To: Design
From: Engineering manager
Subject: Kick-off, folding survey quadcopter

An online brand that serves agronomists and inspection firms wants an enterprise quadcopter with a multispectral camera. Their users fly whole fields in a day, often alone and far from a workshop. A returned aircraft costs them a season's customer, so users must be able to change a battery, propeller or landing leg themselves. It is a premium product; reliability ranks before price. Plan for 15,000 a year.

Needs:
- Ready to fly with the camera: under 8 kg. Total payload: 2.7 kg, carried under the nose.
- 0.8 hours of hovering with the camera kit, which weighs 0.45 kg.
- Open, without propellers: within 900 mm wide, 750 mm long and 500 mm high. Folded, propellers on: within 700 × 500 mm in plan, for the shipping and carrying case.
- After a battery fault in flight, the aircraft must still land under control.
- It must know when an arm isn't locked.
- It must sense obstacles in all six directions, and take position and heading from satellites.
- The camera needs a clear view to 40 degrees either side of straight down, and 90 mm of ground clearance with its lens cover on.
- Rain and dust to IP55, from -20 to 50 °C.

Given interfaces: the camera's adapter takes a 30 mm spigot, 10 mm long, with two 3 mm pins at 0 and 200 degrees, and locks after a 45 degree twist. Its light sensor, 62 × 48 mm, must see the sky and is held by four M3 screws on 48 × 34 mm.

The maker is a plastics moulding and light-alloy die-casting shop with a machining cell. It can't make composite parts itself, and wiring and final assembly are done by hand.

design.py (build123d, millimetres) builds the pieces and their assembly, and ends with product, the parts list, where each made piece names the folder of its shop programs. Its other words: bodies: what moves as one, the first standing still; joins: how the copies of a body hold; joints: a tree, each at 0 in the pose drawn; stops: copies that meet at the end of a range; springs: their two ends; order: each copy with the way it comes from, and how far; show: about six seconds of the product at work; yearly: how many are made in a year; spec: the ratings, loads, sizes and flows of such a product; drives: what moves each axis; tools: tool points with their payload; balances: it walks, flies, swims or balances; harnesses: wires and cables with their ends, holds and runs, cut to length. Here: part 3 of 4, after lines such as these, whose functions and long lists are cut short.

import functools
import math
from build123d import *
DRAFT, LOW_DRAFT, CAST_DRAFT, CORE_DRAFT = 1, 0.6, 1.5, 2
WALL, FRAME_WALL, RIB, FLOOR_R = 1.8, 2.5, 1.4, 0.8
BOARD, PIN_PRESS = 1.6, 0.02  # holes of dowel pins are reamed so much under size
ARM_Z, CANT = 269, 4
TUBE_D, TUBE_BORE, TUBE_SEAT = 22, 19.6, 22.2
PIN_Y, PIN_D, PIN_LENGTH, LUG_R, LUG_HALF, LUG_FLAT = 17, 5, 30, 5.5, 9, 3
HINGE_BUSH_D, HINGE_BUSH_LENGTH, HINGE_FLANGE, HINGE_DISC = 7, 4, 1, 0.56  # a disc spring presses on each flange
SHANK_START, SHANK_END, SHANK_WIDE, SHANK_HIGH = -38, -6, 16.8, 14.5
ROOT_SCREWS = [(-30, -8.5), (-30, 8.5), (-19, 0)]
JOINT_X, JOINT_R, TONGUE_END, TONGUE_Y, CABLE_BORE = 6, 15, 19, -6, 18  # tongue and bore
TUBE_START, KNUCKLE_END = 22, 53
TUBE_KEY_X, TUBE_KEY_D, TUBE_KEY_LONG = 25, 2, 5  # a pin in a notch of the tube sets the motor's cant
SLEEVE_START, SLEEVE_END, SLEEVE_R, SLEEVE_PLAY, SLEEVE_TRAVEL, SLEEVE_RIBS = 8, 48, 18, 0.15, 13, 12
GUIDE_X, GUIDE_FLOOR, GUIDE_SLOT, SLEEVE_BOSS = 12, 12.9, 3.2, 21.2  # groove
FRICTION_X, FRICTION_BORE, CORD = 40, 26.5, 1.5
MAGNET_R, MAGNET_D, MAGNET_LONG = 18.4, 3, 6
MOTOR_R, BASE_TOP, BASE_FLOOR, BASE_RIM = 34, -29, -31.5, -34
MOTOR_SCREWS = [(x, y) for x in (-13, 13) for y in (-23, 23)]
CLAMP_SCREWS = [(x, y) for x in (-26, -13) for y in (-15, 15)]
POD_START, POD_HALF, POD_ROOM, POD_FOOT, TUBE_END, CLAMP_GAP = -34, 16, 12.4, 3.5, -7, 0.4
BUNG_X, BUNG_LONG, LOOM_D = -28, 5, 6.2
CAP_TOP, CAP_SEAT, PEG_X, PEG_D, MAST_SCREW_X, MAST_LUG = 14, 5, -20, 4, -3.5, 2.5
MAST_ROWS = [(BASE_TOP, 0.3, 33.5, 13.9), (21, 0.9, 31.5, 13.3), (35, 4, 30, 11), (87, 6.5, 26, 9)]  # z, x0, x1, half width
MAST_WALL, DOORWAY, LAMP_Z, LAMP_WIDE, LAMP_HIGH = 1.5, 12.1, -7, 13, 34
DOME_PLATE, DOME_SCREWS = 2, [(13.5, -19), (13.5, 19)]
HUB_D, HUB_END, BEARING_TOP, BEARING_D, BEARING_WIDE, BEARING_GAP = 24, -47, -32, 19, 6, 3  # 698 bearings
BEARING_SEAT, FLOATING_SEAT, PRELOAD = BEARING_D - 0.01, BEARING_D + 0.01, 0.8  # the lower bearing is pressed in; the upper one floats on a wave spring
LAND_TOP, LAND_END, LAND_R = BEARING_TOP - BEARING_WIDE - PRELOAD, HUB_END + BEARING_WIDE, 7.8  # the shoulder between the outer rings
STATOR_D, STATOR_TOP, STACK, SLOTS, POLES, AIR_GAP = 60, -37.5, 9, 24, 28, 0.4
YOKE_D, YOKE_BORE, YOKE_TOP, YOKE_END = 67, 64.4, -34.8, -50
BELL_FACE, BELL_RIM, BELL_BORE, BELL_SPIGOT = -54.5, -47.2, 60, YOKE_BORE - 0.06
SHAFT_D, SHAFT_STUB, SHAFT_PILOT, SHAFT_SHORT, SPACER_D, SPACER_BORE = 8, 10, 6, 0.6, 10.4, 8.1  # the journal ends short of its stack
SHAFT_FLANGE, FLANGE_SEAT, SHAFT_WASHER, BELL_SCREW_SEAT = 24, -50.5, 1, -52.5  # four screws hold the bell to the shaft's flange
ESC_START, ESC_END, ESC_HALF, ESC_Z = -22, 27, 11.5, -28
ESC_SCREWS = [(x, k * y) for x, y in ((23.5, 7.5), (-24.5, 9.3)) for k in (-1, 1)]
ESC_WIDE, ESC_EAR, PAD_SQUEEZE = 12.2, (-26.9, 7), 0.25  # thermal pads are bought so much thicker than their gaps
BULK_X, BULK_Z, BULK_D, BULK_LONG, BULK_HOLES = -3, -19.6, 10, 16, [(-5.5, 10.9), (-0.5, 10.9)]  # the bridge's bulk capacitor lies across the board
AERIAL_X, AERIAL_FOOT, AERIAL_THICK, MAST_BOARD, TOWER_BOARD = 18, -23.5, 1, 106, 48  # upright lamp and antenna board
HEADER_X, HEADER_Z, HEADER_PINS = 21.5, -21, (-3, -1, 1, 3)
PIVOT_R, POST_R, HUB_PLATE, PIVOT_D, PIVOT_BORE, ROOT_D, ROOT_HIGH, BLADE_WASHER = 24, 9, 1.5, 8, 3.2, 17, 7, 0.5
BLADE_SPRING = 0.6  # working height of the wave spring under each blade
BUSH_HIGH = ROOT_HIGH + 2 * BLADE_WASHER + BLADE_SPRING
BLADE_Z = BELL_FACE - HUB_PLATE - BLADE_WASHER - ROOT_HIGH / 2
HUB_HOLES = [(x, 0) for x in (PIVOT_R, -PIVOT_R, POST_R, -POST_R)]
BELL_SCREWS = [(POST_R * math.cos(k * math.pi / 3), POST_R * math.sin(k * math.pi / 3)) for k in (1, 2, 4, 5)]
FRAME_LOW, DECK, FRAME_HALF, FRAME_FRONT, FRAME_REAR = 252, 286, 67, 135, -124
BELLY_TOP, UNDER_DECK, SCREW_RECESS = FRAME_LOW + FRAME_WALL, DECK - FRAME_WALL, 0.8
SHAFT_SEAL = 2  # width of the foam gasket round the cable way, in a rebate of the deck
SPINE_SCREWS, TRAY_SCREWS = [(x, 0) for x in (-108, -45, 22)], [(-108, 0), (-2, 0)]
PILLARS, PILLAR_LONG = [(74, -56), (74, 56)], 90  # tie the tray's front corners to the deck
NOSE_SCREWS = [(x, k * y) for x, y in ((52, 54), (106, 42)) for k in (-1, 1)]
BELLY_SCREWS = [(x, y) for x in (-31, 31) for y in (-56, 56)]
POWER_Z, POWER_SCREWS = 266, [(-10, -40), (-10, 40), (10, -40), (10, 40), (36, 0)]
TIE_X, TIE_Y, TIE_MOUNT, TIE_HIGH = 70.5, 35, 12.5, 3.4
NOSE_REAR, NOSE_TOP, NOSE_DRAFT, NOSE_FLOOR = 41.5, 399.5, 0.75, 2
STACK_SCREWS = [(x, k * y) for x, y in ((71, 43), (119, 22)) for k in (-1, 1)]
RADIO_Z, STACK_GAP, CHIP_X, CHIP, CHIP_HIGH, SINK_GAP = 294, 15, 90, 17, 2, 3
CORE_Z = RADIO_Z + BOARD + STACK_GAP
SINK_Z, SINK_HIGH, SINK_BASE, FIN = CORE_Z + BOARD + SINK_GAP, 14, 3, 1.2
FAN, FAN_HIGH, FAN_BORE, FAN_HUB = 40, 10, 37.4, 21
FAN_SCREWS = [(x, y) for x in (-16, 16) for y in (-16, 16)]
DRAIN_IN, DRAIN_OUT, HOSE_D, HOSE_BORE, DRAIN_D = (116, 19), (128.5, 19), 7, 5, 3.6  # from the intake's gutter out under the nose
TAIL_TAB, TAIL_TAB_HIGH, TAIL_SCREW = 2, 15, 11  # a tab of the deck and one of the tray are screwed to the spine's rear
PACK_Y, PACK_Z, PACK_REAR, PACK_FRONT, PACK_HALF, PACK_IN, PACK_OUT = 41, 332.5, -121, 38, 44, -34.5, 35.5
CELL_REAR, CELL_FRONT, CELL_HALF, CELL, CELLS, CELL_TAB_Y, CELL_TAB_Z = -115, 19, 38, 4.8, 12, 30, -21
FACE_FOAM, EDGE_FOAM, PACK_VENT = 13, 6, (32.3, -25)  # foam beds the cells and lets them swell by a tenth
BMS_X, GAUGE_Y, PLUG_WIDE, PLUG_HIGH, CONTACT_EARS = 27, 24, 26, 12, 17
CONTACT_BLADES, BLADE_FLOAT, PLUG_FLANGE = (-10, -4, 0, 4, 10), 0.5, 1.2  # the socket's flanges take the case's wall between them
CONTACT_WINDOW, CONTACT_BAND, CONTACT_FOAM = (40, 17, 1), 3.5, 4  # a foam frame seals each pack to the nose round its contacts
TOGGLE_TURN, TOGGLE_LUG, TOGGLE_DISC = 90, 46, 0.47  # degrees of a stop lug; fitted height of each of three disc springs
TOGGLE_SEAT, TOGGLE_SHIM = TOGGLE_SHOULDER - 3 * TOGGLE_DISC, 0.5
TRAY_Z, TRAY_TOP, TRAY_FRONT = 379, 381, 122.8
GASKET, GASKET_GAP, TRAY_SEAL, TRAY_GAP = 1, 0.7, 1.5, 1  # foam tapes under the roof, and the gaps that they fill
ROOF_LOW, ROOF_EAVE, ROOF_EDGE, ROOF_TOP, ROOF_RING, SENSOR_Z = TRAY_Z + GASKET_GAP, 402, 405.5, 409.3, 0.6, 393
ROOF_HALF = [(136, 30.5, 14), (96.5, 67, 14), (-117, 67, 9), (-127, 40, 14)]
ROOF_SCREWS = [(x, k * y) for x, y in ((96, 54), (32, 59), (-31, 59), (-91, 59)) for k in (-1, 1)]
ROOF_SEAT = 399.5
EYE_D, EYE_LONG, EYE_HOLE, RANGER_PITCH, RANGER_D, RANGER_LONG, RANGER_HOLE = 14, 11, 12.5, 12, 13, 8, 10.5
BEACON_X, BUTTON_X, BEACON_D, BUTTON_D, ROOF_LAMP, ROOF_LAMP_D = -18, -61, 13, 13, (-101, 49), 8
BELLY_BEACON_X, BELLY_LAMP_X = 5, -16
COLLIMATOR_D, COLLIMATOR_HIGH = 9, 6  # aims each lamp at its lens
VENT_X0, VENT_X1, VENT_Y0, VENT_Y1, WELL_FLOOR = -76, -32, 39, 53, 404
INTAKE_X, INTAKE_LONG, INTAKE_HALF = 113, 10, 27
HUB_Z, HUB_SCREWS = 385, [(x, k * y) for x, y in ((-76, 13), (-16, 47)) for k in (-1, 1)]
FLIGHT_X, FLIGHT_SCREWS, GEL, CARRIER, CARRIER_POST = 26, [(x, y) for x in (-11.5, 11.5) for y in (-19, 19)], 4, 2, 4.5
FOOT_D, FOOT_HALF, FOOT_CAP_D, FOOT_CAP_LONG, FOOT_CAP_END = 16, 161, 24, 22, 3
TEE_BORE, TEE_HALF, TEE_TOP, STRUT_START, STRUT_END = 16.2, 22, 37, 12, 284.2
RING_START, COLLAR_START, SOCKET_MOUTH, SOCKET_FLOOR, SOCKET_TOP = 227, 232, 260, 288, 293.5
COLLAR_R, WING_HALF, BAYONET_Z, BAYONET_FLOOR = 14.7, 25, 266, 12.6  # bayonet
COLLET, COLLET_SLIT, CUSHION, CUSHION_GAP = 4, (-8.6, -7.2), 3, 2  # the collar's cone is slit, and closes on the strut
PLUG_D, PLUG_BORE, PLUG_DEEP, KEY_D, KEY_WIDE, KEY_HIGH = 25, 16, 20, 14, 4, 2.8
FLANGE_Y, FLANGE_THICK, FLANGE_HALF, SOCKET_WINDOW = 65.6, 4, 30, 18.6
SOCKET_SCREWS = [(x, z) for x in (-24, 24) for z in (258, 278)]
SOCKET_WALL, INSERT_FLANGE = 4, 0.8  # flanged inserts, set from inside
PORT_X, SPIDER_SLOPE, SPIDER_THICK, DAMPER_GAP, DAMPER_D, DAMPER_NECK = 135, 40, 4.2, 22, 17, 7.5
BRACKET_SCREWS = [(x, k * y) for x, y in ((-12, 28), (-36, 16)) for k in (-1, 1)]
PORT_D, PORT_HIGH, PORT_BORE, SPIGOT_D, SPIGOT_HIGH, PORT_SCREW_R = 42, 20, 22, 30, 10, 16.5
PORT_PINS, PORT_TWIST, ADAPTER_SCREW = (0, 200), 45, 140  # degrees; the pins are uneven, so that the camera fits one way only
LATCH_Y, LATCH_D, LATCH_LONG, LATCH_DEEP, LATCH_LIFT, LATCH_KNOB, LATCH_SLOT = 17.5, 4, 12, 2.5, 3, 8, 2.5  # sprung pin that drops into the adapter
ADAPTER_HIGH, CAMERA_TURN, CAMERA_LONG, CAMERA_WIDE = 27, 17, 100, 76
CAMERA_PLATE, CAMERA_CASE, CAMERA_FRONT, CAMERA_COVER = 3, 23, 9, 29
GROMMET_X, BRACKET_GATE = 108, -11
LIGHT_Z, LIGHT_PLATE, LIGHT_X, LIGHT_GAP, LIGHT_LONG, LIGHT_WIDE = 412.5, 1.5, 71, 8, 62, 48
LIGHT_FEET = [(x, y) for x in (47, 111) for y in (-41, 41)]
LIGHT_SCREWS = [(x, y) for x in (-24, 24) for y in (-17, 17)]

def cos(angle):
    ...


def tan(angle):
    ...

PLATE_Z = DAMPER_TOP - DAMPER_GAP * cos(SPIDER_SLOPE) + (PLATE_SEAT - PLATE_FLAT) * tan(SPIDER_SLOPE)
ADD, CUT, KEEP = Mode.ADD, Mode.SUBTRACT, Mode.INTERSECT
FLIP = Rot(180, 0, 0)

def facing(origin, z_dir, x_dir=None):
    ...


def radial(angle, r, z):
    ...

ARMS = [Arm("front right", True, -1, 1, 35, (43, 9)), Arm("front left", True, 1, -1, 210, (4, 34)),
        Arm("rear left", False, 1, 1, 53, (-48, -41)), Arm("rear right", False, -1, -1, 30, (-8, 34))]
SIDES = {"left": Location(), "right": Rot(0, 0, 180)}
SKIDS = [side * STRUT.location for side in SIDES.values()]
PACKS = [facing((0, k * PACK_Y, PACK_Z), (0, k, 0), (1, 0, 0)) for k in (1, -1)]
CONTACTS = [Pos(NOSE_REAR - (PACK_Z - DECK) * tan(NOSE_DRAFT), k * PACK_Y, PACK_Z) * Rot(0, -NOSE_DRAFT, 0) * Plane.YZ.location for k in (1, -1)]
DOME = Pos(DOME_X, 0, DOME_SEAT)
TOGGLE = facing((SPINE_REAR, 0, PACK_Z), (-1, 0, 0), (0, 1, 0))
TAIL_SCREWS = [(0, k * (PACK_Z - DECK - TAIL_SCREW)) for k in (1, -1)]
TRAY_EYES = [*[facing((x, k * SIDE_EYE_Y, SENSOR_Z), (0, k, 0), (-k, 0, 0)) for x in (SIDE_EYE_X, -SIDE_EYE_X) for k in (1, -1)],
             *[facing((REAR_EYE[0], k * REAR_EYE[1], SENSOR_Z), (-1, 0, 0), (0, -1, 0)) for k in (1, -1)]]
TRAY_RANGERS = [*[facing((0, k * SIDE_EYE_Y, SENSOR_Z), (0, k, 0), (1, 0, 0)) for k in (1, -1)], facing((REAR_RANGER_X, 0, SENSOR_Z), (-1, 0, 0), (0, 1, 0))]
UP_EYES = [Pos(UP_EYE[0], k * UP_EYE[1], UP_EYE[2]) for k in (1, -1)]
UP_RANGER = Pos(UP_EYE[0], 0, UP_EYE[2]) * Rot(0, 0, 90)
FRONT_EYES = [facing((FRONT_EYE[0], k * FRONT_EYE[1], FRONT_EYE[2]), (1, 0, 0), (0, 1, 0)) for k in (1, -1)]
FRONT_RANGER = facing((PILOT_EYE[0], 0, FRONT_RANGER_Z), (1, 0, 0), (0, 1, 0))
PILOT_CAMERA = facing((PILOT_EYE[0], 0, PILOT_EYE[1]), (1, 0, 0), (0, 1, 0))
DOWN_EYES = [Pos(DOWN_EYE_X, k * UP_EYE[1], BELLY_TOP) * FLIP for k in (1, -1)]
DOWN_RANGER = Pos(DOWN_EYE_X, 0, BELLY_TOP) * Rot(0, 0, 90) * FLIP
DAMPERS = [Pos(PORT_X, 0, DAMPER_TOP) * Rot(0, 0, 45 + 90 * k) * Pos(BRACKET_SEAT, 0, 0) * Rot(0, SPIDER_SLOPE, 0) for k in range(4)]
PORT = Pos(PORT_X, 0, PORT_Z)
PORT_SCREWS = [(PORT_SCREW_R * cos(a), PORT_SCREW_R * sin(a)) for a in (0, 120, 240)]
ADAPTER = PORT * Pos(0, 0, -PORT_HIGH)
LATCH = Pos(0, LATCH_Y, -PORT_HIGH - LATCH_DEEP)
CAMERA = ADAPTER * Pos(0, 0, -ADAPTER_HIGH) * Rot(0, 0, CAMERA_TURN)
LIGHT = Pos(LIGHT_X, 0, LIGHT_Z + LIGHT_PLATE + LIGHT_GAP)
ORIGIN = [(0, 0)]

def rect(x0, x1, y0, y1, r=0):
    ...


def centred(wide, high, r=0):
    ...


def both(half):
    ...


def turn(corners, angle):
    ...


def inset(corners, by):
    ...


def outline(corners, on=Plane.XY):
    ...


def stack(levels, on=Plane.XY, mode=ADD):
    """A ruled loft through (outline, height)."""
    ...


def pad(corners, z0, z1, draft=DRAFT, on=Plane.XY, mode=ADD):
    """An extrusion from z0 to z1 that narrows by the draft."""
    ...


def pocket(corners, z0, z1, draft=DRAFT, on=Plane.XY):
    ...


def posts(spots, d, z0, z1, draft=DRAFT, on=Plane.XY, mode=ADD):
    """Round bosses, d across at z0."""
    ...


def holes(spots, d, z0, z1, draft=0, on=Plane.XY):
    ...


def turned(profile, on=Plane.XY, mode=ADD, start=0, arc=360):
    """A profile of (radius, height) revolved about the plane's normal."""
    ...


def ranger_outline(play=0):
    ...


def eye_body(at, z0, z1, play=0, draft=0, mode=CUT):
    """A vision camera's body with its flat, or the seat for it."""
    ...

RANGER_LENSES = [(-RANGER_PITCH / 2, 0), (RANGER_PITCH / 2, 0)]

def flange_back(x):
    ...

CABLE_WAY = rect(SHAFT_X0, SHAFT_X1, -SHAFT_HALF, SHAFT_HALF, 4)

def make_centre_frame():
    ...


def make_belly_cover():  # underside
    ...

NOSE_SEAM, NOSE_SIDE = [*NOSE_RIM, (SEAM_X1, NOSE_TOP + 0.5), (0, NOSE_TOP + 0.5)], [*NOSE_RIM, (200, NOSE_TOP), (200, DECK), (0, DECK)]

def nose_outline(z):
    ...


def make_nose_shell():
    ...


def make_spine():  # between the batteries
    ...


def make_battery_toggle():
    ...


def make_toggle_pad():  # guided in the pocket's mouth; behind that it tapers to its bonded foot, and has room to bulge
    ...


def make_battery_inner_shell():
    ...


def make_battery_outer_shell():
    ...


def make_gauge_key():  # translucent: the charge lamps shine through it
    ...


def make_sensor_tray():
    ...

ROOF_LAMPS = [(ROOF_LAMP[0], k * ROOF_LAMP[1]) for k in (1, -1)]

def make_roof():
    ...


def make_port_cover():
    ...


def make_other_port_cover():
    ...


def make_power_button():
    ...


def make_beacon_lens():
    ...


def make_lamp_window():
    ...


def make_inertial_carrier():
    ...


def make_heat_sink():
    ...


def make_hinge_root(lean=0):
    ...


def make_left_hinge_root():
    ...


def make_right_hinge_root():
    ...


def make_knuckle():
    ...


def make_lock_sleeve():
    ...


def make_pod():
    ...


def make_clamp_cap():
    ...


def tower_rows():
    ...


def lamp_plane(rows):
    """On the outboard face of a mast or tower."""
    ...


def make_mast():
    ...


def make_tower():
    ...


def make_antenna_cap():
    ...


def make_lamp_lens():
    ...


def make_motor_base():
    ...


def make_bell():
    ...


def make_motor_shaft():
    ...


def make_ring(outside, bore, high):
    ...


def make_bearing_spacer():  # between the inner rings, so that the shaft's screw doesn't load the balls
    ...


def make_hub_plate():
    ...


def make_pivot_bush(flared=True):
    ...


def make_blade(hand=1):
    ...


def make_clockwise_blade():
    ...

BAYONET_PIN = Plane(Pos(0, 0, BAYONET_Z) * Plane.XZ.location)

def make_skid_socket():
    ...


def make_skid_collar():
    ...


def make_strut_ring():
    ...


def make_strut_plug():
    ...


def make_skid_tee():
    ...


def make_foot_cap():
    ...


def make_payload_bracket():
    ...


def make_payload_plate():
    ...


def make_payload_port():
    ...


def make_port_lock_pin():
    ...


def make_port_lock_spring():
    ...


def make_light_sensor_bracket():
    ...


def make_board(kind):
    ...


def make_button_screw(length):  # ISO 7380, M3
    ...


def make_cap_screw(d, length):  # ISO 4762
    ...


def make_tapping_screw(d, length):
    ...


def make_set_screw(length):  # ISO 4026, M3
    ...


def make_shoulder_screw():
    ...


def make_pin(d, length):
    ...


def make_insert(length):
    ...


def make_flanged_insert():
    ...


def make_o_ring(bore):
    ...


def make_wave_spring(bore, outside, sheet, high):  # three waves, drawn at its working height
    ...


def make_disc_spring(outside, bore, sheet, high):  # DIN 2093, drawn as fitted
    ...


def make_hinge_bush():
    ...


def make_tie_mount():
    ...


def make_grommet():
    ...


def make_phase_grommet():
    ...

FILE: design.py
def make_lock_sensor():  # lies in the root's bore, under the sleeve's magnet
    with BuildPart() as sensor:
        pad(rect(-12, -7.2, -2.5, 2.5), 2, 12, 0, Plane.YZ)
        posts(ORIGIN, CABLE_BORE, SHANK_END - 3, TONGUE_END, -CORE_DRAFT, Plane.YZ, KEEP)
    return sensor.part


def make_arm_tube(arms):
    """From its outer end inward, in the pod's frame. Of the two notches, one fits the left arm and one the right."""
    with BuildPart() as tube:
        turned(rect(TUBE_BORE / 2, TUBE_D / 2, TUBE_START - arms[0].reach, TUBE_END), Plane.YZ)
        holes([(PEG_X, 0)], PEG_D + 0.1, 0, TUBE_D)
        for arm in arms:
            pocket(centred(10, TUBE_KEY_D + 0.05, 0.8), 5, TUBE_D, 0, Plane(arm.pod.inverse() * arm.hinge * Pos(TUBE_START, 0, 0) * Plane.XZ.location))
    return tube.part


def make_stator():
    with BuildPart() as stator:
        with BuildSketch(Plane.XY.offset(STATOR_TOP)):
            Circle(20)
            with PolarLocations(24, SLOTS):
                Rectangle(10, 2.6)
            with PolarLocations(STATOR_D / 2 - 0.5, SLOTS):
                Rectangle(1.6, 6)
            Circle(STATOR_D / 2, mode=KEEP)
            Circle(HUB_D / 2 + 0.025, mode=CUT)
            with PolarLocations(15.5, 12):
                Circle(2, mode=CUT)
        extrude(amount=-STACK)
    return stator.part


def make_winding():
    middle = STATOR_TOP - STACK / 2
    with BuildPart() as coil:
        pad(rect(-2.55, 2.55, middle - 6.7, middle + 6.7, 2.4), 20.1, 28.5, -3, Plane.YZ)
        pocket(rect(-1.3, 1.3, STATOR_TOP - STACK, STATOR_TOP), 20, 29, 0, Plane.YZ)
    with BuildPart() as winding:
        turned(rect(19.6, 21.2, STATOR_TOP + 0.4, STATOR_TOP + 1.6))  # the wires that link the coils
        with PolarLocations(0, SLOTS):
            add(coil.part)
    return winding.part


def make_yoke():
    with BuildPart() as yoke:
        turned(rect(YOKE_BORE / 2, YOKE_D / 2, YOKE_END, YOKE_TOP))
    return yoke.part


def make_magnets():
    with BuildPart() as magnets:
        with BuildSketch(Plane.XY.offset(STATOR_TOP + 0.5)):
            Circle(YOKE_BORE / 2)
            Circle(STATOR_D / 2 + AIR_GAP, mode=CUT)
            with PolarLocations(STATOR_D / 2 + 1, POLES):
                Rectangle(2, 1.3, mode=CUT)
        extrude(amount=-STACK - 1)
    return magnets.part


def make_block(long, wide, high):
    with BuildPart() as block:
        pad(centred(long, wide), 0, high, 0)
    return block.part


def make_disc(d, high):
    with BuildPart() as disc:
        posts(ORIGIN, d, 0, high, 0)
    return disc.part


def make_controller_pad():
    """Under the bridge's transistors; it stays clear of the bearing."""
    with BuildPart() as sheet:
        pad(rect(ESC_START + 0.2, -3, -ESC_HALF, ESC_HALF), BASE_TOP, ESC_Z + PAD_SQUEEZE, 0)
        holes(ORIGIN, BEARING_D + 1, BASE_TOP, ESC_Z + 1)
    return sheet.part


def make_bulk_capacitor():
    with BuildPart() as can:
        posts([(BULK_X, BULK_Z)], BULK_D, -BULK_LONG / 2, BULK_LONG / 2, 0, Plane.XZ)
        for x, y in BULK_HOLES:
            leg = [(BULK_LONG / 2, BULK_Z + 0.25), (y + 0.25, BULK_Z + 0.25, 1), (y + 0.25, ESC_Z), (y - 0.25, ESC_Z), (y - 0.25, BULK_Z - 0.25, 0.5), (BULK_LONG / 2, BULK_Z - 0.25)]
            pad(leg, x - 0.25, x + 0.25, 0, Plane.YZ)
    return can.part


def make_capacitor_bed():
    with BuildPart() as bed:
        pad(rect(BULK_X - 3.1, BULK_X + 3.4, -5, 5, 1), ESC_Z + BOARD + 1, BULK_Z - 3.6, 0)
        for x0, x1 in ((-3.1, -2.5), (2.4, 3.4)):  # it runs down beside the middle gate driver
            pad(rect(BULK_X + x0, BULK_X + x1, -2.2, 2.2), ESC_Z + BOARD, ESC_Z + BOARD + 1, 0)
        holes([(BULK_X, BULK_Z)], BULK_D, -BULK_LONG / 2, BULK_LONG / 2, 0, Plane.XZ)
    return bed.part


def make_lamp_header():
    top = ESC_Z + BOARD
    pin = [(HEADER_X + 0.25, ESC_Z), (HEADER_X + 0.25, HEADER_Z + 0.25), (AERIAL_X - 0.6, HEADER_Z + 0.25), (AERIAL_X - 0.6, HEADER_Z - 0.25), (HEADER_X - 0.25, HEADER_Z - 0.25), (HEADER_X - 0.25, ESC_Z)]
    with BuildPart() as header:
        pad(rect(HEADER_X - 1, HEADER_X + 1, -4, 4), top, top + 2, 0)
        for y in HEADER_PINS:
            pad(pin, y - 0.25, y + 0.25, 0, Plane.XZ)
    return header.part


def make_tower_foam():  # wedges the antenna board's tip in the tower
    tip, half = AERIAL_FOOT + TOWER_BOARD, tower_rows()[1][3] - MAST_WALL + 0.8
    with BuildPart() as foam:
        pad(rect(AERIAL_X - 4, AERIAL_X + AERIAL_THICK + 4, -half, half), tip - 5, tip + 2, 0)
        pocket(rect(AERIAL_X + 0.15, AERIAL_X + AERIAL_THICK - 0.15, -9, 9), tip - 5, tip + 2, 0)
        pocket(rect(AERIAL_X + 0.5, AERIAL_X + AERIAL_THICK + 2, -2, 2), tip - 5, tip + 2, 0)
    return foam.part


def make_satellite_antenna():
    with BuildPart() as antenna:
        turned([(0, 0), (18, 0), (18, 1.6), (14, 1.6), (14, 34, 1), (0, 34)])
    return antenna.part

def make_vision_camera():
    with BuildPart() as camera:
        turned([(0, -0.5), (2, -0.7, 4), (3.2, -1.4), (5.8, 0), (EYE_D / 2, 0), (EYE_D / 2, -EYE_LONG), (0, -EYE_LONG)])
        eye_body(Location(), 1, -EYE_LONG, mode=KEEP)
    return camera.part


def make_pilot_camera():
    with BuildPart() as camera:
        turned([(0, 1.4), (3, 1.1, 8), (5.5, 0), (6.5, 1), (8, 1), (8, -WALL), (0, -WALL)])
        pad(centred(19, 19, 2), -WALL, -12, 0)
    return camera.part


def make_ranger():
    with BuildPart() as ranger:
        pad(ranger_outline(), 0, -RANGER_LONG, 0)
        holes(RANGER_LENSES, 9, 0, -0.8, 40)
    return ranger.part


def make_filter(long, wide):
    with BuildPart() as foam:
        pad(centred(long - 0.4, wide - 0.4, 2), 0, 2, 0)
    return foam.part


def make_nose_gasket():
    with BuildPart() as tape:
        pad(nose_outline(TRAY_Z), TRAY_Z, NOSE_TOP + GASKET, -NOSE_DRAFT)
        pocket(inset(nose_outline(TRAY_Z), WALL), TRAY_Z, NOSE_TOP + GASKET, -NOSE_DRAFT)
        pad(inset(NOSE_SIDE, -GASKET), -80, 80, 0, Plane.XZ, KEEP)
        pocket(NOSE_SIDE, -80, 80, 0, Plane.XZ)
        pocket(rect(0, NOSE_REAR + 4, -80, 80), TRAY_Z, TRAY_TOP, 0)
    return tape.part


def make_tray_seal():
    edge = inset(both(ROOF_HALF), WALL + TRAY_GAP)
    with BuildPart() as tape:
        pad(inset(edge, -TRAY_SEAL), TRAY_Z, TRAY_TOP, 0)
        pocket(edge, TRAY_Z, TRAY_TOP, 0)
        pocket(rect(NOSE_REAR + 4, 150, -80, 80), TRAY_Z, TRAY_TOP, 0)
    return tape.part


def make_foam_frame(window, band, thick):
    with BuildPart() as foam:
        pad(inset(window, -band), 0, thick, 0)
        pocket(window, 0, thick, 0)
    return foam.part


def make_drain_hose():
    foot = (*DRAIN_OUT, DECK + NOSE_FLOOR)
    with BuildPart() as hose:
        with BuildLine():
            FilletPolyline(foot, (*DRAIN_OUT, SINK_Z + 6), (*DRAIN_IN, TRAY_Z - 18), (*DRAIN_IN, TRAY_Z), radius=40)
        with BuildSketch(Plane(foot)):
            Circle(HOSE_D / 2)
            Circle(HOSE_BORE / 2, mode=CUT)
        sweep()
    return hose.part


def make_collimator():
    r = COLLIMATOR_D / 2
    with BuildPart() as lens:
        turned([(0, 2.8), (2.7, 2.8), (2.7, 0), (3.6, 0), (r, COLLIMATOR_HIGH - 2), (r, COLLIMATOR_HIGH), (0, COLLIMATOR_HIGH)])
    return lens.part


def make_fan_frame():
    with BuildPart() as frame:
        pad(centred(FAN, FAN, 3.4), 0, FAN_HIGH, 0)
        holes(ORIGIN, FAN_BORE, 0, FAN_HIGH)
        posts(ORIGIN, FAN_HUB, 0, 2, 0)
        for angle in (30, 150, 270):
            pad(turn(rect(9, 19.5, -1.9, 1.9), angle), 0, 2, 0)
        holes(FAN_SCREWS, 3.5, 0, FAN_HIGH)
    return frame.part


def make_fan_rotor():
    with BuildPart() as rotor:
        posts(ORIGIN, FAN_HUB, 2.4, FAN_HIGH - 0.5, 0)
        for k in range(7):
            pad([(-3.6, 3), (-2.6, 3), (3.6, 9), (2.6, 9)], 9, 17.6, 0, Plane(Rot(0, 0, 360 * k / 7) * Plane.YZ.location))
    return rotor.part


def make_cell_stack():
    """Twelve pouches; their tabs lie against the back of the management board."""
    with BuildPart() as cells:
        for k in range(CELLS):
            z = PACK_IN + WALL + k * CELL
            pad(rect(-CELL_HALF, CELL_HALF, z, z + CELL, 1.5), CELL_REAR, CELL_FRONT, 0, Plane.YZ)
        pad(rect(4 - CELL_HALF, CELL_HALF - 4, -28, 22, 2), CELL_FRONT, BMS_X - 4, 0, Plane.YZ)
        for y, half, high in ((-CELL_TAB_Y, 3, 5), (CELL_TAB_Y, 3, 5), (0, 16, 1.5)):
            pad(rect(y - half, y + half, CELL_TAB_Z - high, CELL_TAB_Z + high), BMS_X - 4, BMS_X, 0, Plane.YZ)
    return cells.part


def make_battery_socket():
    """Its sprung contacts, which are not drawn, follow the blades in slots wider than the pack's play in its rails."""
    mouth = PACK_FRONT + PLUG_FLANGE
    with BuildPart() as socket:
        pad(centred(PLUG_HIGH, PLUG_WIDE, 1), BMS_X + BOARD, mouth, 0, Plane.YZ)
        for x in (PACK_FRONT, PACK_FRONT - WALL - 0.3 - PLUG_FLANGE):
            pad(centred(PLUG_HIGH + 4, PLUG_WIDE + 4, 1), x, x + PLUG_FLANGE, 0, Plane.YZ)
        for z in CONTACT_BLADES:
            slot = inset(rect(-3.5, 3.5, z - 0.5, z + 0.5), -BLADE_FLOAT)
            pocket(slot, mouth, mouth - 8, 0, Plane.YZ)
            pocket(slot, mouth - 1, mouth, -30, Plane.YZ)
    return socket.part


def make_contact_block():
    face = PACK_FRONT + PLUG_FLANGE + 0.08 - CONTACTS[0].position.X
    with BuildPart() as block:
        pad(centred(PLUG_WIDE, PLUG_HIGH, 1), face, 11, 0)
        pad(centred(2 * CONTACT_EARS + 6, 8, 3), WALL, WALL + 4.5, 0)
        holes([(-CONTACT_EARS, 0), (CONTACT_EARS, 0)], 3, 0, 7)
        for x in CONTACT_BLADES:
            pad(rect(x - 0.5, x + 0.5, -3.5, 3.5), face, face - 7, 0)
    return block.part


def make_damper():
    """Its upper shoulder lies at z = 0."""
    r, neck, grip = DAMPER_D / 2, DAMPER_NECK / 2, SPIDER_THICK * cos(SPIDER_SLOPE)
    half = [(r, -7, 5), (6.5, -2), (7, 0), (neck, 0), (neck, grip), (6.8, grip), (6.8, grip + 2), (3, grip + 3.5)]
    with BuildPart() as damper:
        turned([(0, -DAMPER_GAP - grip - 3.5), *[(x, -DAMPER_GAP - z, *k) for x, z, *k in half[::-1]], *half, (1.2, grip + 4), (0.8, grip + 11), (0, grip + 11)])
    return damper.part


def make_damper_tether():
    """A slack loop round both arms, too short to slip over the damper."""
    top = SPIDER_THICK * cos(SPIDER_SLOPE) + 0.5
    path = outline(rect(-5.5, 5.5, -DAMPER_GAP - top - 6, top, 2.2), Plane.YZ.offset(-21)).outer_wire()
    with BuildPart() as loop:
        with BuildSketch(Plane(path @ 0, z_dir=path % 0)):
            Circle(0.5)
        sweep(path=path)
        posts([(-21, 5.5)], 2.6, -9, -15, 0)
    return loop.part


def make_port_contacts():
    with BuildPart() as contacts:
        posts(ORIGIN, PORT_BORE - 0.1, -PORT_HIGH - SPIGOT_HIGH, -PORT_HIGH + 2, 0)
    return contacts.part


def make_camera_adapter():
    pins = -SPIGOT_HIGH / 2
    with BuildPart() as adapter:
        turned([(SPIGOT_D / 2 + 0.1, 0), (PORT_D / 2, 0, 1), (PORT_D / 2, -ADAPTER_HIGH), (0, -ADAPTER_HIGH), (0, -SPIGOT_HIGH), (SPIGOT_D / 2 + 0.1, -SPIGOT_HIGH)])
        pad(rect(-11, 11, -24, 0, 2), -ADAPTER_HIGH, -SPIGOT_HIGH - 1, 0)
        for angle in PORT_PINS:  # bayonet grooves
            turned(rect(14, 18, pins - 1.52, pins + 1.6), mode=CUT, start=angle - 7, arc=PORT_TWIST + 14)
            turned(rect(14, 18, pins, 1), mode=CUT, start=angle + PORT_TWIST - 7, arc=14)
        holes(ORIGIN, 3, 0, PORT_D, 0, Plane(radial(ADAPTER_SCREW, 0, pins)))
        holes([(0, LATCH_Y)], LATCH_D + 0.1, 0, -LATCH_DEEP - 0.5)
    return adapter.part


def camera_outline(by=0):
    x, y = CAMERA_LONG / 2, CAMERA_WIDE / 2
    return inset(both([(x, y - 5, 4), (x - 5, y, 4), (17 - x, y, 3), (-x, y - 17, 3)]), by)


def make_camera_back():
    with BuildPart() as plate:
        pad(camera_outline(1.5), 0, -CAMERA_PLATE, -20)
    return plate.part


def make_camera_case():
    with BuildPart() as case:
        pad(camera_outline(), -CAMERA_PLATE, -CAMERA_PLATE - CAMERA_CASE, 0)
        pocket(rect(0, 36, -CAMERA_PLATE - CAMERA_CASE - 3, -CAMERA_PLATE - 5, 2), CAMERA_WIDE / 2, CAMERA_WIDE / 2 - 1.5, 0, Plane.XZ)
        posts([(-28, -CAMERA_PLATE - 9)], 9, CAMERA_LONG / 2, CAMERA_LONG / 2 + 7, 0, Plane.YZ)
    return case.part


def make_camera_front():
    top = -CAMERA_PLATE - CAMERA_CASE
    with BuildPart() as front:
        pad(camera_outline(), top, top - CAMERA_FRONT, 2)
        pad(rect(0, 36, top - 3, -CAMERA_PLATE - 5, 2), CAMERA_WIDE / 2 - 0.5, CAMERA_WIDE / 2 - 1.5, 0, Plane.XZ)  # socket panel
    return front.part


def make_lens_cover():
    top = -CAMERA_PLATE - CAMERA_CASE - CAMERA_FRONT
    lenses = [(x, y) for x in (-26, 4, 33) for y in (-19, 19)]
    with BuildPart() as cover:
        with BuildSketch(Plane.XY.offset(top)) as lobes:
            with Locations(*lenses):
                Circle(16)
            with Locations((2, 0)):
                Rectangle(76, 40)
            fillet([v for v in lobes.vertices() if abs(v.Y) > 20], 5)
        extrude(amount=-CAMERA_COVER)
        holes(lenses, 20, top - CAMERA_COVER, top - CAMERA_COVER + 4, 30)
    return cover.part


def make_light_sensor_base():
    with BuildPart() as base:
        pad(centred(LIGHT_LONG, LIGHT_WIDE, 7), 0, 7, 0)
        chamfer(base.edges().group_by(Axis.Z)[0], 1)
        holes(LIGHT_SCREWS, 3, 0, 6)
    return base.part


def make_light_sensor_top():
    with BuildPart() as top:
        shape = centred(LIGHT_LONG, LIGHT_WIDE, 7)
        stack([(shape, 7), (shape, 10), (inset(shape, 4), 15)])
        posts([(-15, 0), (-23, -15), (-23, 15), (23, -15), (23, 15)], 4.5, 15, 16, 20)  # diffusers
    return top.part


# ---------------------------------------------------------------- where the copies stand, by the arm, side or place that owns them

FRONT_ARMS, REAR_ARMS = ARMS[:2], ARMS[2:]
SINK = Pos(CHIP_X, 0, SINK_Z)
FLIGHT = Pos(FLIGHT_X, 0, TRAY_TOP + GEL)
AERIAL = facing((AERIAL_X, 0, AERIAL_FOOT), (1, 0, 0), (0, 0, 1))
BEARINGS = [Pos(0, 0, BEARING_TOP - BEARING_WIDE), Pos(0, 0, HUB_END)]
HUB_FACE = BELL_FACE - 2 * HUB_PLATE - BUSH_HIGH
CELL_MIDDLE = Pos((CELL_REAR + CELL_FRONT) / 2, 0, PACK_IN + WALL + CELLS * CELL / 2)


def fixed(*places):
    return {"body": list(places)}


def each_arm(frame, places=(Location(),), arms=ARMS):
    return {arm.name: [getattr(arm, frame) * at for at in places] for arm in arms}


def each_side(frames, places=(Location(),)):
    return {side: [frame * at for at in places] for side, frame in zip(SIDES, frames)}


def downward(spots, z, frame=Location()):
    return [frame * Pos(x, y, z) for x, y in spots]


def upward(spots, z, frame=Location()):
    return [at * FLIP for at in downward(spots, z, frame)]


PLACES = {
    "Centre frame": fixed(Location()),
    "Belly cover": fixed(Location()),
    "Nose shell": fixed(Location()),
    "Spine": fixed(Location()),
    "Sensor tray": fixed(Location()),
    "Roof": fixed(Location()),
    "Left port cover": fixed(Location()),
    "Right port cover": fixed(Location()),
    "Power button": fixed(Pos(BUTTON_X, 0, ROOF_TOP - WALL)),
    "Beacon lens": {"roof": [Pos(BEACON_X, 0, ROOF_TOP + ROOF_RING)], "belly": [Pos(BELLY_BEACON_X, 0, FRAME_LOW) * FLIP]},
    "Lamp window": {"roof": downward(ROOF_LAMPS, WELL_FLOOR + 0.5), "belly": [Pos(BELLY_LAMP_X, 0, FRAME_LOW) * FLIP]},
    "Lamp collimator": {"roof": downward([(BEACON_X, 0), *ROOF_LAMPS], HUB_Z + BOARD), "belly": upward([(BELLY_BEACON_X, 0), (BELLY_LAMP_X, 0)], POWER_Z)},
    "Vent filter": fixed(*[Pos((VENT_X0 + VENT_X1) / 2, k * (VENT_Y0 + VENT_Y1) / 2, WELL_FLOOR) for k in (1, -1)]),
    "Intake filter": fixed(Pos(INTAKE_X, 0, ROOF_TOP - WALL) * FLIP),
    "Nose gasket": fixed(Location()),
    "Tray seal": fixed(Location()),
    "Deck gasket": fixed(Pos(0, 0, DECK - GASKET_GAP)),
    "Drain hose": fixed(Location()),
    "Spine screw": {"deck": upward(SPINE_SCREWS, UNDER_DECK), "tray": downward(TRAY_SCREWS, TRAY_TOP), "tail": downward(TAIL_SCREWS, TAIL_TAB - 0.1, TOGGLE)},
    "Nose screw": fixed(*upward(NOSE_SCREWS, UNDER_DECK)),
    "Tray pillar": fixed(*downward(PILLARS, TRAY_Z - PILLAR_LONG)),
    "Pillar screw, nylon patch": {"deck": upward(PILLARS, UNDER_DECK), "tray": downward(PILLARS, TRAY_TOP)},
    "Belly screw": fixed(*upward(BELLY_SCREWS, FRAME_LOW)),
    "Roof screw": fixed(*downward(ROOF_SCREWS, ROOF_SEAT + 1.8)),
    "Vision camera": {"tray": TRAY_EYES, "up": UP_EYES, "nose": FRONT_EYES, "belly": DOWN_EYES},
    "Infrared ranger": {"tray": TRAY_RANGERS, "up": [UP_RANGER], "nose": [FRONT_RANGER], "belly": [DOWN_RANGER]},
    "Pilot camera": fixed(PILOT_CAMERA),
    "Power board": fixed(Pos(0, 0, POWER_Z)),
    "Power board screw": fixed(*upward(POWER_SCREWS, POWER_Z)),
    "Radio board": fixed(Pos(0, 0, RADIO_Z)),
    "Vision board": fixed(Pos(0, 0, CORE_Z)),
    "Board spacer": fixed(*downward(STACK_SCREWS, RADIO_Z + BOARD)),
    "Stack screw": fixed(*downward(STACK_SCREWS, CORE_Z + BOARD)),
    "Vision processor": fixed(Pos(CHIP_X, 0, CORE_Z + BOARD)),
    "Chip thermal pad": fixed(Pos(CHIP_X, 0, CORE_Z + BOARD + CHIP_HIGH)),
    "Heat sink": fixed(SINK),
    "Sink spacer": fixed(*downward(FAN_SCREWS, -SINK_GAP, SINK)),
    "Sink screw": fixed(*upward(FAN_SCREWS, -SINK_GAP - BOARD, SINK)),
    "Fan frame": fixed(SINK * Pos(0, 0, SINK_HIGH)),
    "Fan rotor": fixed(SINK * Pos(0, 0, SINK_HIGH)),
    "Fan screw": fixed(*downward(FAN_SCREWS, SINK_HIGH + FAN_HIGH, SINK)),
    "Sensor hub board": fixed(Pos(0, 0, HUB_Z)),
    "Hub board screw": fixed(*downward(HUB_SCREWS, HUB_Z + BOARD)),
    "Gel isolator": fixed(*downward(FLIGHT_SCREWS, -GEL, FLIGHT)),
    "Inertial carrier": fixed(FLIGHT),
    "Flight controller board": fixed(FLIGHT * Pos(0, 0, CARRIER_POST)),
    "Flight board screw": fixed(*downward(FLIGHT_SCREWS, CARRIER_POST + BOARD, FLIGHT)),
    "Contact block": each_side(CONTACTS),
    "Contact gasket": each_side(CONTACTS, [FLIP]),
    "Contact screw": each_side(CONTACTS, upward([(-CONTACT_EARS, 0), (CONTACT_EARS, 0)], 0)),
    "Battery inner shell": each_side(PACKS),
    "Battery outer shell": each_side(PACKS),
    "Battery cells": each_side(PACKS),
    "Cell face foam": each_side(PACKS, [Pos(CELL_MIDDLE.position.X, 0, PACK_OUT - WALL) * FLIP]),
    "Cell edge foam": each_side(PACKS, [CELL_MIDDLE * facing((0, k * (PACK_HALF - WALL - 0.1), 0), (0, -k, 0), (1, 0, 0)) for k in (1, -1)]),
    "Cell end foam": each_side(PACKS, [facing((PACK_REAR + WALL + 0.1, 0, CELL_MIDDLE.position.Z), (1, 0, 0), (0, 1, 0))]),
    "Vent membrane": each_side(PACKS, [Pos(*PACK_VENT, PACK_IN + WALL)]),
    "Battery management board": each_side(PACKS, [Plane.YZ.offset(BMS_X).location]),
    "Battery socket": each_side(PACKS),
    "Gauge key": each_side(PACKS, [Plane.YZ.offset(PACK_FRONT - WALL).location * Pos(GAUGE_Y, 0, 0)]),
    "Battery toggle": fixed(TOGGLE),
    "Toggle pad": fixed(TOGGLE, TOGGLE * Rot(0, 0, 180)),
    "Toggle insert": fixed(TOGGLE),
    "Toggle shim": fixed(TOGGLE * Pos(0, 0, TOGGLE_SEAT - TOGGLE_SHIM)),
    "Toggle spring": fixed(*[TOGGLE * Pos(0, 0, TOGGLE_SEAT + n * TOGGLE_DISC) * Rot(over, 0, 0) for n, over in ((0, 0), (2, 180), (2, 0))]),
    "Toggle screw, thread lock": fixed(TOGGLE),
    "Front hinge root": each_arm("root", arms=FRONT_ARMS),
    "Left rear hinge root": each_arm("root", arms=REAR_ARMS[:1]),
    "Right rear hinge root": each_arm("root", arms=REAR_ARMS[1:]),
    "Upper root screw, thread lock": each_arm("stub", downward(ROOT_SCREWS, DECK - SCREW_RECESS - ARM_Z)),
    "Lower root screw, thread lock": each_arm("stub", upward(ROOT_SCREWS, FRAME_LOW + SCREW_RECESS - ARM_Z)),
    "Hinge pin": each_arm("hinge", [Pos(0, PIN_Y, -PIN_LENGTH / 2)]),
    "Lock sensor": each_arm("hinge"),
    "Knuckle": each_arm("hinge"),
    "Hinge bush": each_arm("hinge", [Pos(0, PIN_Y, LUG_HALF), Pos(0, PIN_Y, -LUG_HALF) * FLIP]),
    "Hinge spring": each_arm("hinge", [Pos(0, PIN_Y, LUG_HALF + HINGE_FLANGE), Pos(0, PIN_Y, -LUG_HALF - HINGE_FLANGE) * FLIP]),
    "Sleeve O-ring": each_arm("hinge", [Plane.YZ.offset(FRICTION_X).location]),
    "Lock sleeve": each_arm("hinge"),
    "Guide screw, thread lock": each_arm("hinge", [Pos(GUIDE_X, 0, GUIDE_FLOOR + 8.2)]),
    "Lock magnet": each_arm("hinge", [Plane.YZ.offset(SLEEVE_START).location * Pos(-MAGNET_R, 0, 0)]),
    "Tube key pin": each_arm("hinge", [Plane.XZ.offset(TUBE_BORE / 2 - 0.3).location * Pos(TUBE_KEY_X, 0, 0)]),
    "Front arm tube": each_arm("pod", arms=FRONT_ARMS),
    "Rear arm tube": each_arm("pod", arms=REAR_ARMS),
    "Motor pod": each_arm("pod"),
    "Clamp cap": each_arm("pod"),
    "Clamp screw, thread lock": each_arm("pod", downward(CLAMP_SCREWS, CAP_SEAT)),
    "Motor base": each_arm("pod"),
    "Motor screw, thread lock": each_arm("pod", downward(MOTOR_SCREWS, BASE_TOP + POD_FOOT)),
    "Phase lead grommet": each_arm("pod"),
    "Stator": each_arm("pod"),
    "Winding": each_arm("pod"),
    "Rotor yoke": each_arm("rotor"),
    "Rotor magnets": each_arm("rotor"),
    "Bearing outer ring": each_arm("pod", BEARINGS),
    "Bearing inner ring": each_arm("rotor", BEARINGS),
    "Bearing spacer": each_arm("rotor", [Pos(0, 0, LAND_END)]),
    "Bearing spring": each_arm("pod", [Pos(0, 0, LAND_TOP)]),
    "Motor bell": each_arm("rotor"),
    "Motor shaft": each_arm("rotor"),
    "Bell screw, thread lock": each_arm("rotor", upward(BELL_SCREWS, BELL_SCREW_SEAT)),
    "Shaft washer": each_arm("rotor", [Pos(0, 0, BEARING_TOP)]),
    "Shaft screw, thread lock": each_arm("rotor", [Pos(0, 0, BEARING_TOP + SHAFT_WASHER)]),
    "Speed controller board": each_arm("pod", [Pos(0, 0, ESC_Z)]),
    "Controller thermal pad": each_arm("pod"),
    "Controller screw, thread lock": each_arm("pod", downward(ESC_SCREWS, ESC_Z + BOARD)),
    "Lamp header": each_arm("pod"),
    "Bulk capacitor": each_arm("pod"),
    "Capacitor bed": each_arm("pod"),
    "Mast antenna board": each_arm("pod", [AERIAL], FRONT_ARMS),
    "Tower antenna board": each_arm("pod", [AERIAL], REAR_ARMS),
    "Antenna mast": each_arm("pod", arms=FRONT_ARMS),
    "Antenna tower": each_arm("pod", arms=REAR_ARMS),
    "Tower foam": each_arm("pod", arms=REAR_ARMS),
    "Mast screw": each_arm("pod", [Pos(MAST_SCREW_X, 0, CAP_TOP + MAST_LUG)]),
    "Lamp lens": {**each_arm("pod", [lamp_plane(MAST_ROWS).location], FRONT_ARMS), **each_arm("pod", [lamp_plane(tower_rows()).location], REAR_ARMS)},
    "Satellite antenna": each_arm("pod", [DOME], REAR_ARMS),
    "Antenna cap": each_arm("pod", [DOME], REAR_ARMS),
    "Antenna cap screw": each_arm("pod", upward(DOME_SCREWS, -DOME_PLATE, DOME), REAR_ARMS),
    "Hub plate": each_arm("rotor", [Pos(0, 0, BELL_FACE - HUB_PLATE), Pos(0, 0, HUB_FACE + HUB_PLATE) * FLIP]),
    "Pivot bush": each_arm("rotor", downward(HUB_HOLES, HUB_FACE + HUB_PLATE)),
    "Blade washer": each_arm("rotor", downward(HUB_HOLES[:2], BLADE_Z + ROOT_HIGH / 2) + downward(HUB_HOLES[:2], HUB_FACE + HUB_PLATE + BLADE_SPRING)),
    "Blade spring": each_arm("rotor", downward(HUB_HOLES[:2], HUB_FACE + HUB_PLATE)),
    "Propeller blade CCW": {arm.name: arm.blades for arm in ARMS if arm.hand > 0},
    "Propeller blade CW": {arm.name: arm.blades for arm in ARMS if arm.hand < 0},
    "Propeller screw, thread lock": each_arm("rotor", upward(HUB_HOLES, HUB_FACE)),
    "Skid socket": each_side(SKIDS),
    "Socket insert": each_side(SIDES.values(), [facing((x, FLANGE_Y - SOCKET_WALL + (UNDER_DECK - z) * tan(LOW_DRAFT) - 0.02, z), (0, -1, 0)) for x, z in SOCKET_SCREWS]),
    "Socket screw, thread lock": each_side(SIDES.values(), [facing((x, 2 * FLANGE_Y + FLANGE_THICK - flange_back(x) + 0.02, z), (0, 1, 0)) for x, z in SOCKET_SCREWS]),
    "Bayonet pin": each_side(SKIDS, [BAYONET_PIN.offset(BAYONET_FLOOR + 0.15).location]),
    "Skid strut": each_side(SKIDS, [Pos(0, 0, STRUT_START)]),
    "Strut plug": each_side(SKIDS),
    "Skid collar": each_side(SKIDS),
    "Collar cushion": each_side(SKIDS, [Pos(0, 0, STRUT_END - (CUSHION + CUSHION_GAP) / 2)]),
    "Strut ring": each_side(SKIDS, [Pos(0, 0, RING_START)]),
    "Skid tee": each_side(SKIDS),
    "Foot tube": each_side(SKIDS, [Plane.YZ.offset(FOOT_CAP_END - FOOT_HALF).location]),
    "Foot cap": each_side(SKIDS, [facing((k * FOOT_HALF, 0, 0), (-k, 0, 0)) for k in (1, -1)]),
    "Payload bracket": fixed(Pos(PORT_X, 0, FRAME_LOW)),
    "Bracket screw": fixed(*upward(BRACKET_SCREWS, FRAME_LOW - SPIDER_THICK, Pos(PORT_X, 0, 0))),
    "Tie mount": {arm.name: upward([(TIE_X if arm.front else -TIE_X, arm.side * TIE_Y)], UNDER_DECK) for arm in ARMS},
    "Tube bung": each_arm("pod", [Plane.YZ.offset(BUNG_X - BUNG_LONG / 2).location]),
    "Belly grommet": fixed(Pos(GROMMET_X, 0, FRAME_LOW)),
    "Damper": fixed(*DAMPERS),
    "Damper tether": fixed(*DAMPERS),
    "Payload plate": fixed(Pos(PORT_X, 0, PLATE_Z)),
    "Payload port": fixed(PORT),
    "Port screw, thread lock": fixed(*downward(PORT_SCREWS, SPIDER_THICK, PORT)),
    "Port pin": fixed(*[ADAPTER * radial(angle, PORT_BORE / 2 + 0.5, -SPIGOT_HIGH / 2) for angle in PORT_PINS]),
    "Port lock pin": fixed(PORT * LATCH),
    "Port lock knob, thread lock": fixed(PORT * LATCH * radial(90, 4.3, LATCH_KNOB)),
    "Port lock spring": fixed(PORT * LATCH * Pos(0, 0, LATCH_LONG)),
    "Port contacts": fixed(PORT),
    "Camera adapter": fixed(ADAPTER),
    "Adapter lock screw": fixed(ADAPTER * radial(ADAPTER_SCREW, PORT_D / 2, -SPIGOT_HIGH / 2)),
    "Camera back": fixed(CAMERA),
    "Camera case": fixed(CAMERA),
    "Camera front": fixed(CAMERA),
    "Camera lens cover": fixed(CAMERA),
    "Light sensor bracket": fixed(Pos(0, 0, LIGHT_Z)),
    "Light bracket screw": fixed(*downward(LIGHT_FEET, LIGHT_Z + LIGHT_PLATE)),
    "Light sensor spacer": fixed(*downward(LIGHT_SCREWS, -LIGHT_GAP, LIGHT)),
    "Light sensor screw": fixed(*upward(LIGHT_SCREWS, -LIGHT_GAP - LIGHT_PLATE, LIGHT)),
    "Light sensor base": fixed(LIGHT),
    "Light sensor top": fixed(LIGHT),
}


def copies(piece, owner=None):
    """Name and place of the copies of a piece; all, or those of one owner."""
    listed = [(who, at) for who, places in PLACES[piece].items() for at in places]
    return [(f"{piece}-{n}", at) for n, (who, at) in enumerate(listed, 1) if owner in (None, who)]


def placed(piece, shape):
    return [at * shape for _, at in copies(piece)]


if __name__ == "__main__":
    assembly = Compound(children=[
        *placed("Centre frame", make_centre_frame()),  # Centre frame
        *placed("Belly cover", make_belly_cover()),  # Belly cover
        *placed("Nose shell", make_nose_shell()),  # Nose shell
        *placed("Spine", make_spine()),  # Spine
        *placed("Sensor tray", make_sensor_tray()),  # Sensor tray
        *placed("Roof", make_roof()),  # Roof
        *placed("Left port cover", make_port_cover()),  # Left port cover
        *placed("Right port cover", make_other_port_cover()),  # Right port cover
        *placed("Power button", make_power_button()),  # Power button
        *placed("Beacon lens", make_beacon_lens()),  # Beacon lens
        *placed("Lamp window", make_lamp_window()),  # Lamp window
        *placed("Lamp collimator", make_collimator()),  # Lamp collimator
        *placed("Vent filter", make_filter(VENT_X1 - VENT_X0, VENT_Y1 - VENT_Y0)),  # Vent filter
        *placed("Intake filter", make_filter(INTAKE_LONG + 3, 2 * INTAKE_HALF + 3)),  # Intake filter
        *placed("Nose gasket", make_nose_gasket()),  # Nose gasket
        *placed("Tray seal", make_tray_seal()),  # Tray seal
        *placed("Deck gasket", make_foam_frame(CABLE_WAY, SHAFT_SEAL, GASKET)),  # Deck gasket
        *placed("Drain hose", make_drain_hose()),  # Drain hose
        *placed("Spine screw", make_tapping_screw(2.9, 9.5)),  # Spine screw
        *placed("Nose screw", make_tapping_screw(2.9, 9.5)),  # Nose screw
        *placed("Tray pillar", make_ring(6, 3, PILLAR_LONG)),  # Tray pillar
        *placed("Pillar screw, nylon patch", make_button_screw(12)),  # Pillar screw, nylon patch
        *placed("Belly screw", make_tapping_screw(2.9, 9.5)),  # Belly screw
        *placed("Roof screw", make_tapping_screw(2.2, 6.5)),  # Roof screw
        *placed("Vision camera", make_vision_camera()),  # Vision camera
        *placed("Infrared ranger", make_ranger()),  # Infrared ranger
        *placed("Pilot camera", make_pilot_camera()),  # Pilot camera
        *placed("Power board", make_board("power")),  # Power board
        *placed("Power board screw", make_tapping_screw(2.9, 9.5)),  # Power board screw
        *placed("Radio board", make_board("radio")),  # Radio board
        *placed("Vision board", make_board("vision")),  # Vision board
        *placed("Board spacer", make_ring(6, 3.2, STACK_GAP)),  # Board spacer
        *placed("Stack screw", make_tapping_screw(2.9, 25)),  # Stack screw
        *placed("Vision processor", make_block(CHIP, CHIP, CHIP_HIGH)),  # Vision processor
        *placed("Chip thermal pad", make_block(CHIP, CHIP, SINK_GAP - CHIP_HIGH + PAD_SQUEEZE)),  # Chip thermal pad

        *placed("Heat sink", make_heat_sink()),  # Heat sink
        *placed("Sink spacer", make_ring(6, 3.2, SINK_GAP)),  # Sink spacer
        *placed("Sink screw", make_button_screw(10)),  # Sink screw
        *placed("Fan frame", make_fan_frame()),  # Fan frame
        *placed("Fan rotor", make_fan_rotor()),  # Fan rotor
        *placed("Fan screw", make_button_screw(16)),  # Fan screw
        *placed("Sensor hub board", make_board("hub")),  # Sensor hub board
        *placed("Hub board screw", make_tapping_screw(2.2, 6.5)),  # Hub board screw
        *placed("Gel isolator", make_block(7, 7, GEL)),  # Gel isolator
        *placed("Inertial carrier", make_inertial_carrier()),  # Inertial carrier
        *placed("Flight controller board", make_board("flight")),  # Flight controller board
        *placed("Flight board screw", make_cap_screw(2, 6)),  # Flight board screw
        *placed("Contact block", make_contact_block()),  # Contact block
        *placed("Contact gasket", make_foam_frame(centred(*CONTACT_WINDOW), CONTACT_BAND, CONTACT_FOAM)),  # Contact gasket
        *placed("Contact screw", make_button_screw(6)),  # Contact screw
        *placed("Battery inner shell", make_battery_inner_shell()),  # Battery inner shell
        *placed("Battery outer shell", make_battery_outer_shell()),  # Battery outer shell
        *placed("Battery cells", make_cell_stack()),  # Battery cells
        *placed("Cell face foam", make_block(120, 66, FACE_FOAM)),  # Cell face foam
        *placed("Cell edge foam", make_block(120, 50, EDGE_FOAM)),  # Cell edge foam
        *placed("Cell end foam", make_block(66, 50, EDGE_FOAM)),  # Cell end foam
        *placed("Vent membrane", make_disc(5, 0.3)),  # Vent membrane
        *placed("Battery management board", make_board("battery")),  # Battery management board
        *placed("Battery socket", make_battery_socket()),  # Battery socket
        *placed("Gauge key", make_gauge_key()),  # Gauge key
        *placed("Battery toggle", make_battery_toggle()),  # Battery toggle
        *placed("Toggle pad", make_toggle_pad()),  # Toggle pad
        *placed("Toggle insert", make_insert(6)),  # Toggle insert
        *placed("Toggle shim", make_ring(8, 4.1, TOGGLE_SHIM)),  # Toggle shim
        *placed("Toggle spring", make_disc_spring(8, 4.2, 0.4, TOGGLE_DISC)),  # Toggle spring
        *placed("Toggle screw, thread lock", make_shoulder_screw()),  # Toggle screw, thread lock
        *placed("Front hinge root", make_hinge_root()),  # Front hinge root
        *placed("Left rear hinge root", make_left_hinge_root()),  # Left rear hinge root
        *placed("Right rear hinge root", make_right_hinge_root()),  # Right rear hinge root
        *placed("Upper root screw, thread lock", make_button_screw(6)),  # Upper root screw, thread lock
        *placed("Lower root screw, thread lock", make_button_screw(6)),  # Lower root screw, thread lock
        *placed("Hinge pin", make_pin(PIN_D, PIN_LENGTH)),  # Hinge pin
        *placed("Lock sensor", make_lock_sensor()),  # Lock sensor
        *placed("Knuckle", make_knuckle()),  # Knuckle
        *placed("Hinge bush", make_hinge_bush()),  # Hinge bush
        *placed("Hinge spring", make_disc_spring(10, 5.2, 0.5, HINGE_DISC)),  # Hinge spring
        *placed("Sleeve O-ring", make_o_ring(FRICTION_BORE)),  # Sleeve O-ring
        *placed("Lock sleeve", make_lock_sleeve()),  # Lock sleeve
        *placed("Guide screw, thread lock", make_set_screw(8)),  # Guide screw, thread lock
        *placed("Lock magnet", make_pin(MAGNET_D, MAGNET_LONG)),  # Lock magnet
        *placed("Tube key pin", make_pin(TUBE_KEY_D, TUBE_KEY_LONG)),  # Tube key pin
        *placed("Front arm tube", make_arm_tube(FRONT_ARMS)),  # Front arm tube
        *placed("Rear arm tube", make_arm_tube(REAR_ARMS)),  # Rear arm tube
        *placed("Motor pod", make_pod()),  # Motor pod
        *placed("Clamp cap", make_clamp_cap()),  # Clamp cap
        *placed("Clamp screw, thread lock", make_cap_screw(3, 12)),  # Clamp screw, thread lock
        *placed("Motor base", make_motor_base()),  # Motor base
        *placed("Motor screw, thread lock", make_button_screw(8)),  # Motor screw, thread lock
        *placed("Phase lead grommet", make_phase_grommet()),  # Phase lead grommet
        *placed("Stator", make_stator()),  # Stator
        *placed("Winding", make_winding()),  # Winding
        *placed("Rotor yoke", make_yoke()),  # Rotor yoke
        *placed("Rotor magnets", make_magnets()),  # Rotor magnets
        *placed("Bearing outer ring", make_ring(BEARING_D, 12, BEARING_WIDE)),  # Bearing outer ring
        *placed("Bearing inner ring", make_ring(11.5, SHAFT_D, BEARING_WIDE)),  # Bearing inner ring
        *placed("Bearing spacer", make_bearing_spacer()),  # Bearing spacer
        *placed("Bearing spring", make_wave_spring(15.8, 18.7, 0.2, PRELOAD)),  # Bearing spring
        *placed("Motor bell", make_bell()),  # Motor bell
        *placed("Motor shaft", make_motor_shaft()),  # Motor shaft
        *placed("Bell screw, thread lock", make_button_screw(5)),  # Bell screw, thread lock
        *placed("Shaft washer", make_ring(10, 3.2, SHAFT_WASHER)),  # Shaft washer
        *placed("Shaft screw, thread lock", make_button_screw(6)),  # Shaft screw, thread lock
        *placed("Speed controller board", make_board("esc")),  # Speed controller board
        *placed("Controller thermal pad", make_controller_pad()),  # Controller thermal pad
        *placed("Controller screw, thread lock", make_cap_screw(2, 5)),  # Controller screw, thread lock
        *placed("Lamp header", make_lamp_header()),  # Lamp header
        *placed("Bulk capacitor", make_bulk_capacitor()),  # Bulk capacitor
        *placed("Capacitor bed", make_capacitor_bed()),  # Capacitor bed
        *placed("Mast antenna board", make_board("mast")),  # Mast antenna board
        *placed("Tower antenna board", make_board("tower")),  # Tower antenna board
        *placed("Antenna mast", make_mast()),  # Antenna mast
        *placed("Antenna tower", make_tower()),  # Antenna tower
        *placed("Tower foam", make_tower_foam()),  # Tower foam
        *placed("Mast screw", make_button_screw(8)),  # Mast screw
        *placed("Lamp lens", make_lamp_lens()),  # Lamp lens
        *placed("Satellite antenna", make_satellite_antenna()),  # Satellite antenna
        *placed("Antenna cap", make_antenna_cap()),  # Antenna cap
        *placed("Antenna cap screw", make_tapping_screw(2.2, 6.5)),  # Antenna cap screw
        *placed("Hub plate", make_hub_plate()),  # Hub plate
        *placed("Pivot bush", make_pivot_bush()),  # Pivot bush
        *placed("Blade washer", make_ring(ROOT_D - 1, PIVOT_D + 0.2, BLADE_WASHER)),  # Blade washer
        *placed("Blade spring", make_wave_spring(8.2, 14, 0.15, BLADE_SPRING)),  # Blade spring
        *placed("Propeller blade CCW", make_blade()),  # Propeller blade CCW
        *placed("Propeller blade CW", make_clockwise_blade()),  # Propeller blade CW
        *placed("Propeller screw, thread lock", make_button_screw(16)),  # Propeller screw, thread lock
        *placed("Skid socket", make_skid_socket()),  # Skid socket
        *placed("Socket insert", make_flanged_insert()),  # Socket insert
        *placed("Socket screw, thread lock", make_button_screw(10)),  # Socket screw, thread lock
        *placed("Bayonet pin", make_pin(3, 6)),  # Bayonet pin
        *placed("Skid strut", make_ring(TUBE_D, TUBE_BORE, STRUT_END - STRUT_START)),  # Skid strut
        *placed("Strut plug", make_strut_plug()),  # Strut plug
        *placed("Skid collar", make_skid_collar()),  # Skid collar
        *placed("Collar cushion", make_ring(PLUG_D - 0.2, TUBE_D - 0.8, CUSHION)),  # Collar cushion
        *placed("Strut ring", make_strut_ring()),  # Strut ring
        *placed("Skid tee", make_skid_tee()),  # Skid tee
        *placed("Foot tube", make_ring(FOOT_D, FOOT_D - 2, 2 * (FOOT_HALF - FOOT_CAP_END))),  # Foot tube
        *placed("Foot cap", make_foot_cap()),  # Foot cap
        *placed("Payload bracket", make_payload_bracket()),  # Payload bracket
        *placed("Bracket screw", make_tapping_screw(2.9, 13)),  # Bracket screw
        *placed("Tie mount", make_tie_mount()),  # Tie mount
        *placed("Tube bung", make_ring(TUBE_BORE, LOOM_D, BUNG_LONG)),  # Tube bung
        *placed("Belly grommet", make_grommet()),  # Belly grommet
        *placed("Damper", make_damper()),  # Damper
        *placed("Damper tether", make_damper_tether()),  # Damper tether
        *placed("Payload plate", make_payload_plate()),  # Payload plate
        *placed("Payload port", make_payload_port()),  # Payload port
        *placed("Port screw, thread lock", make_button_screw(10)),  # Port screw, thread lock
        *placed("Port pin", make_pin(3, 6)),  # Port pin
        *placed("Port lock pin", make_port_lock_pin()),  # Port lock pin
        *placed("Port lock knob, thread lock", make_cap_screw(2, 6)),  # Port lock knob, thread lock
        *placed("Port lock spring", make_port_lock_spring()),  # Port lock spring
        *placed("Port contacts", make_port_contacts()),  # Port contacts
        *placed("Camera adapter", make_camera_adapter()),  # Camera adapter
        *placed("Adapter lock screw", make_set_screw(6)),  # Adapter lock screw
        *placed("Camera back", make_camera_back()),  # Camera back
        *placed("Camera case", make_camera_case()),  # Camera case
        *placed("Camera front", make_camera_front()),  # Camera front
        *placed("Camera lens cover", make_lens_cover()),  # Camera lens cover
        *placed("Light sensor bracket", make_light_sensor_bracket()),  # Light sensor bracket
        *placed("Light bracket screw", make_tapping_screw(2.9, 9.5)),  # Light bracket screw
        *placed("Light sensor spacer", make_ring(6, 3.2, LIGHT_GAP)),  # Light sensor spacer
        *placed("Light sensor screw", make_button_screw(14)),  # Light sensor screw
        *placed("Light sensor base", make_light_sensor_base()),  # Light sensor base
        *placed("Light sensor top", make_light_sensor_top()),  # Light sensor top
    ])


# ---------------------------------------------------------------- pieces

GREY, BLACK, BLADE_BLACK, CARBON, GREEN = "#5d6069 plastic", "#1b1c1f plastic", "#2a2e36 plastic", "#2c2e33 plastic", "green plastic"
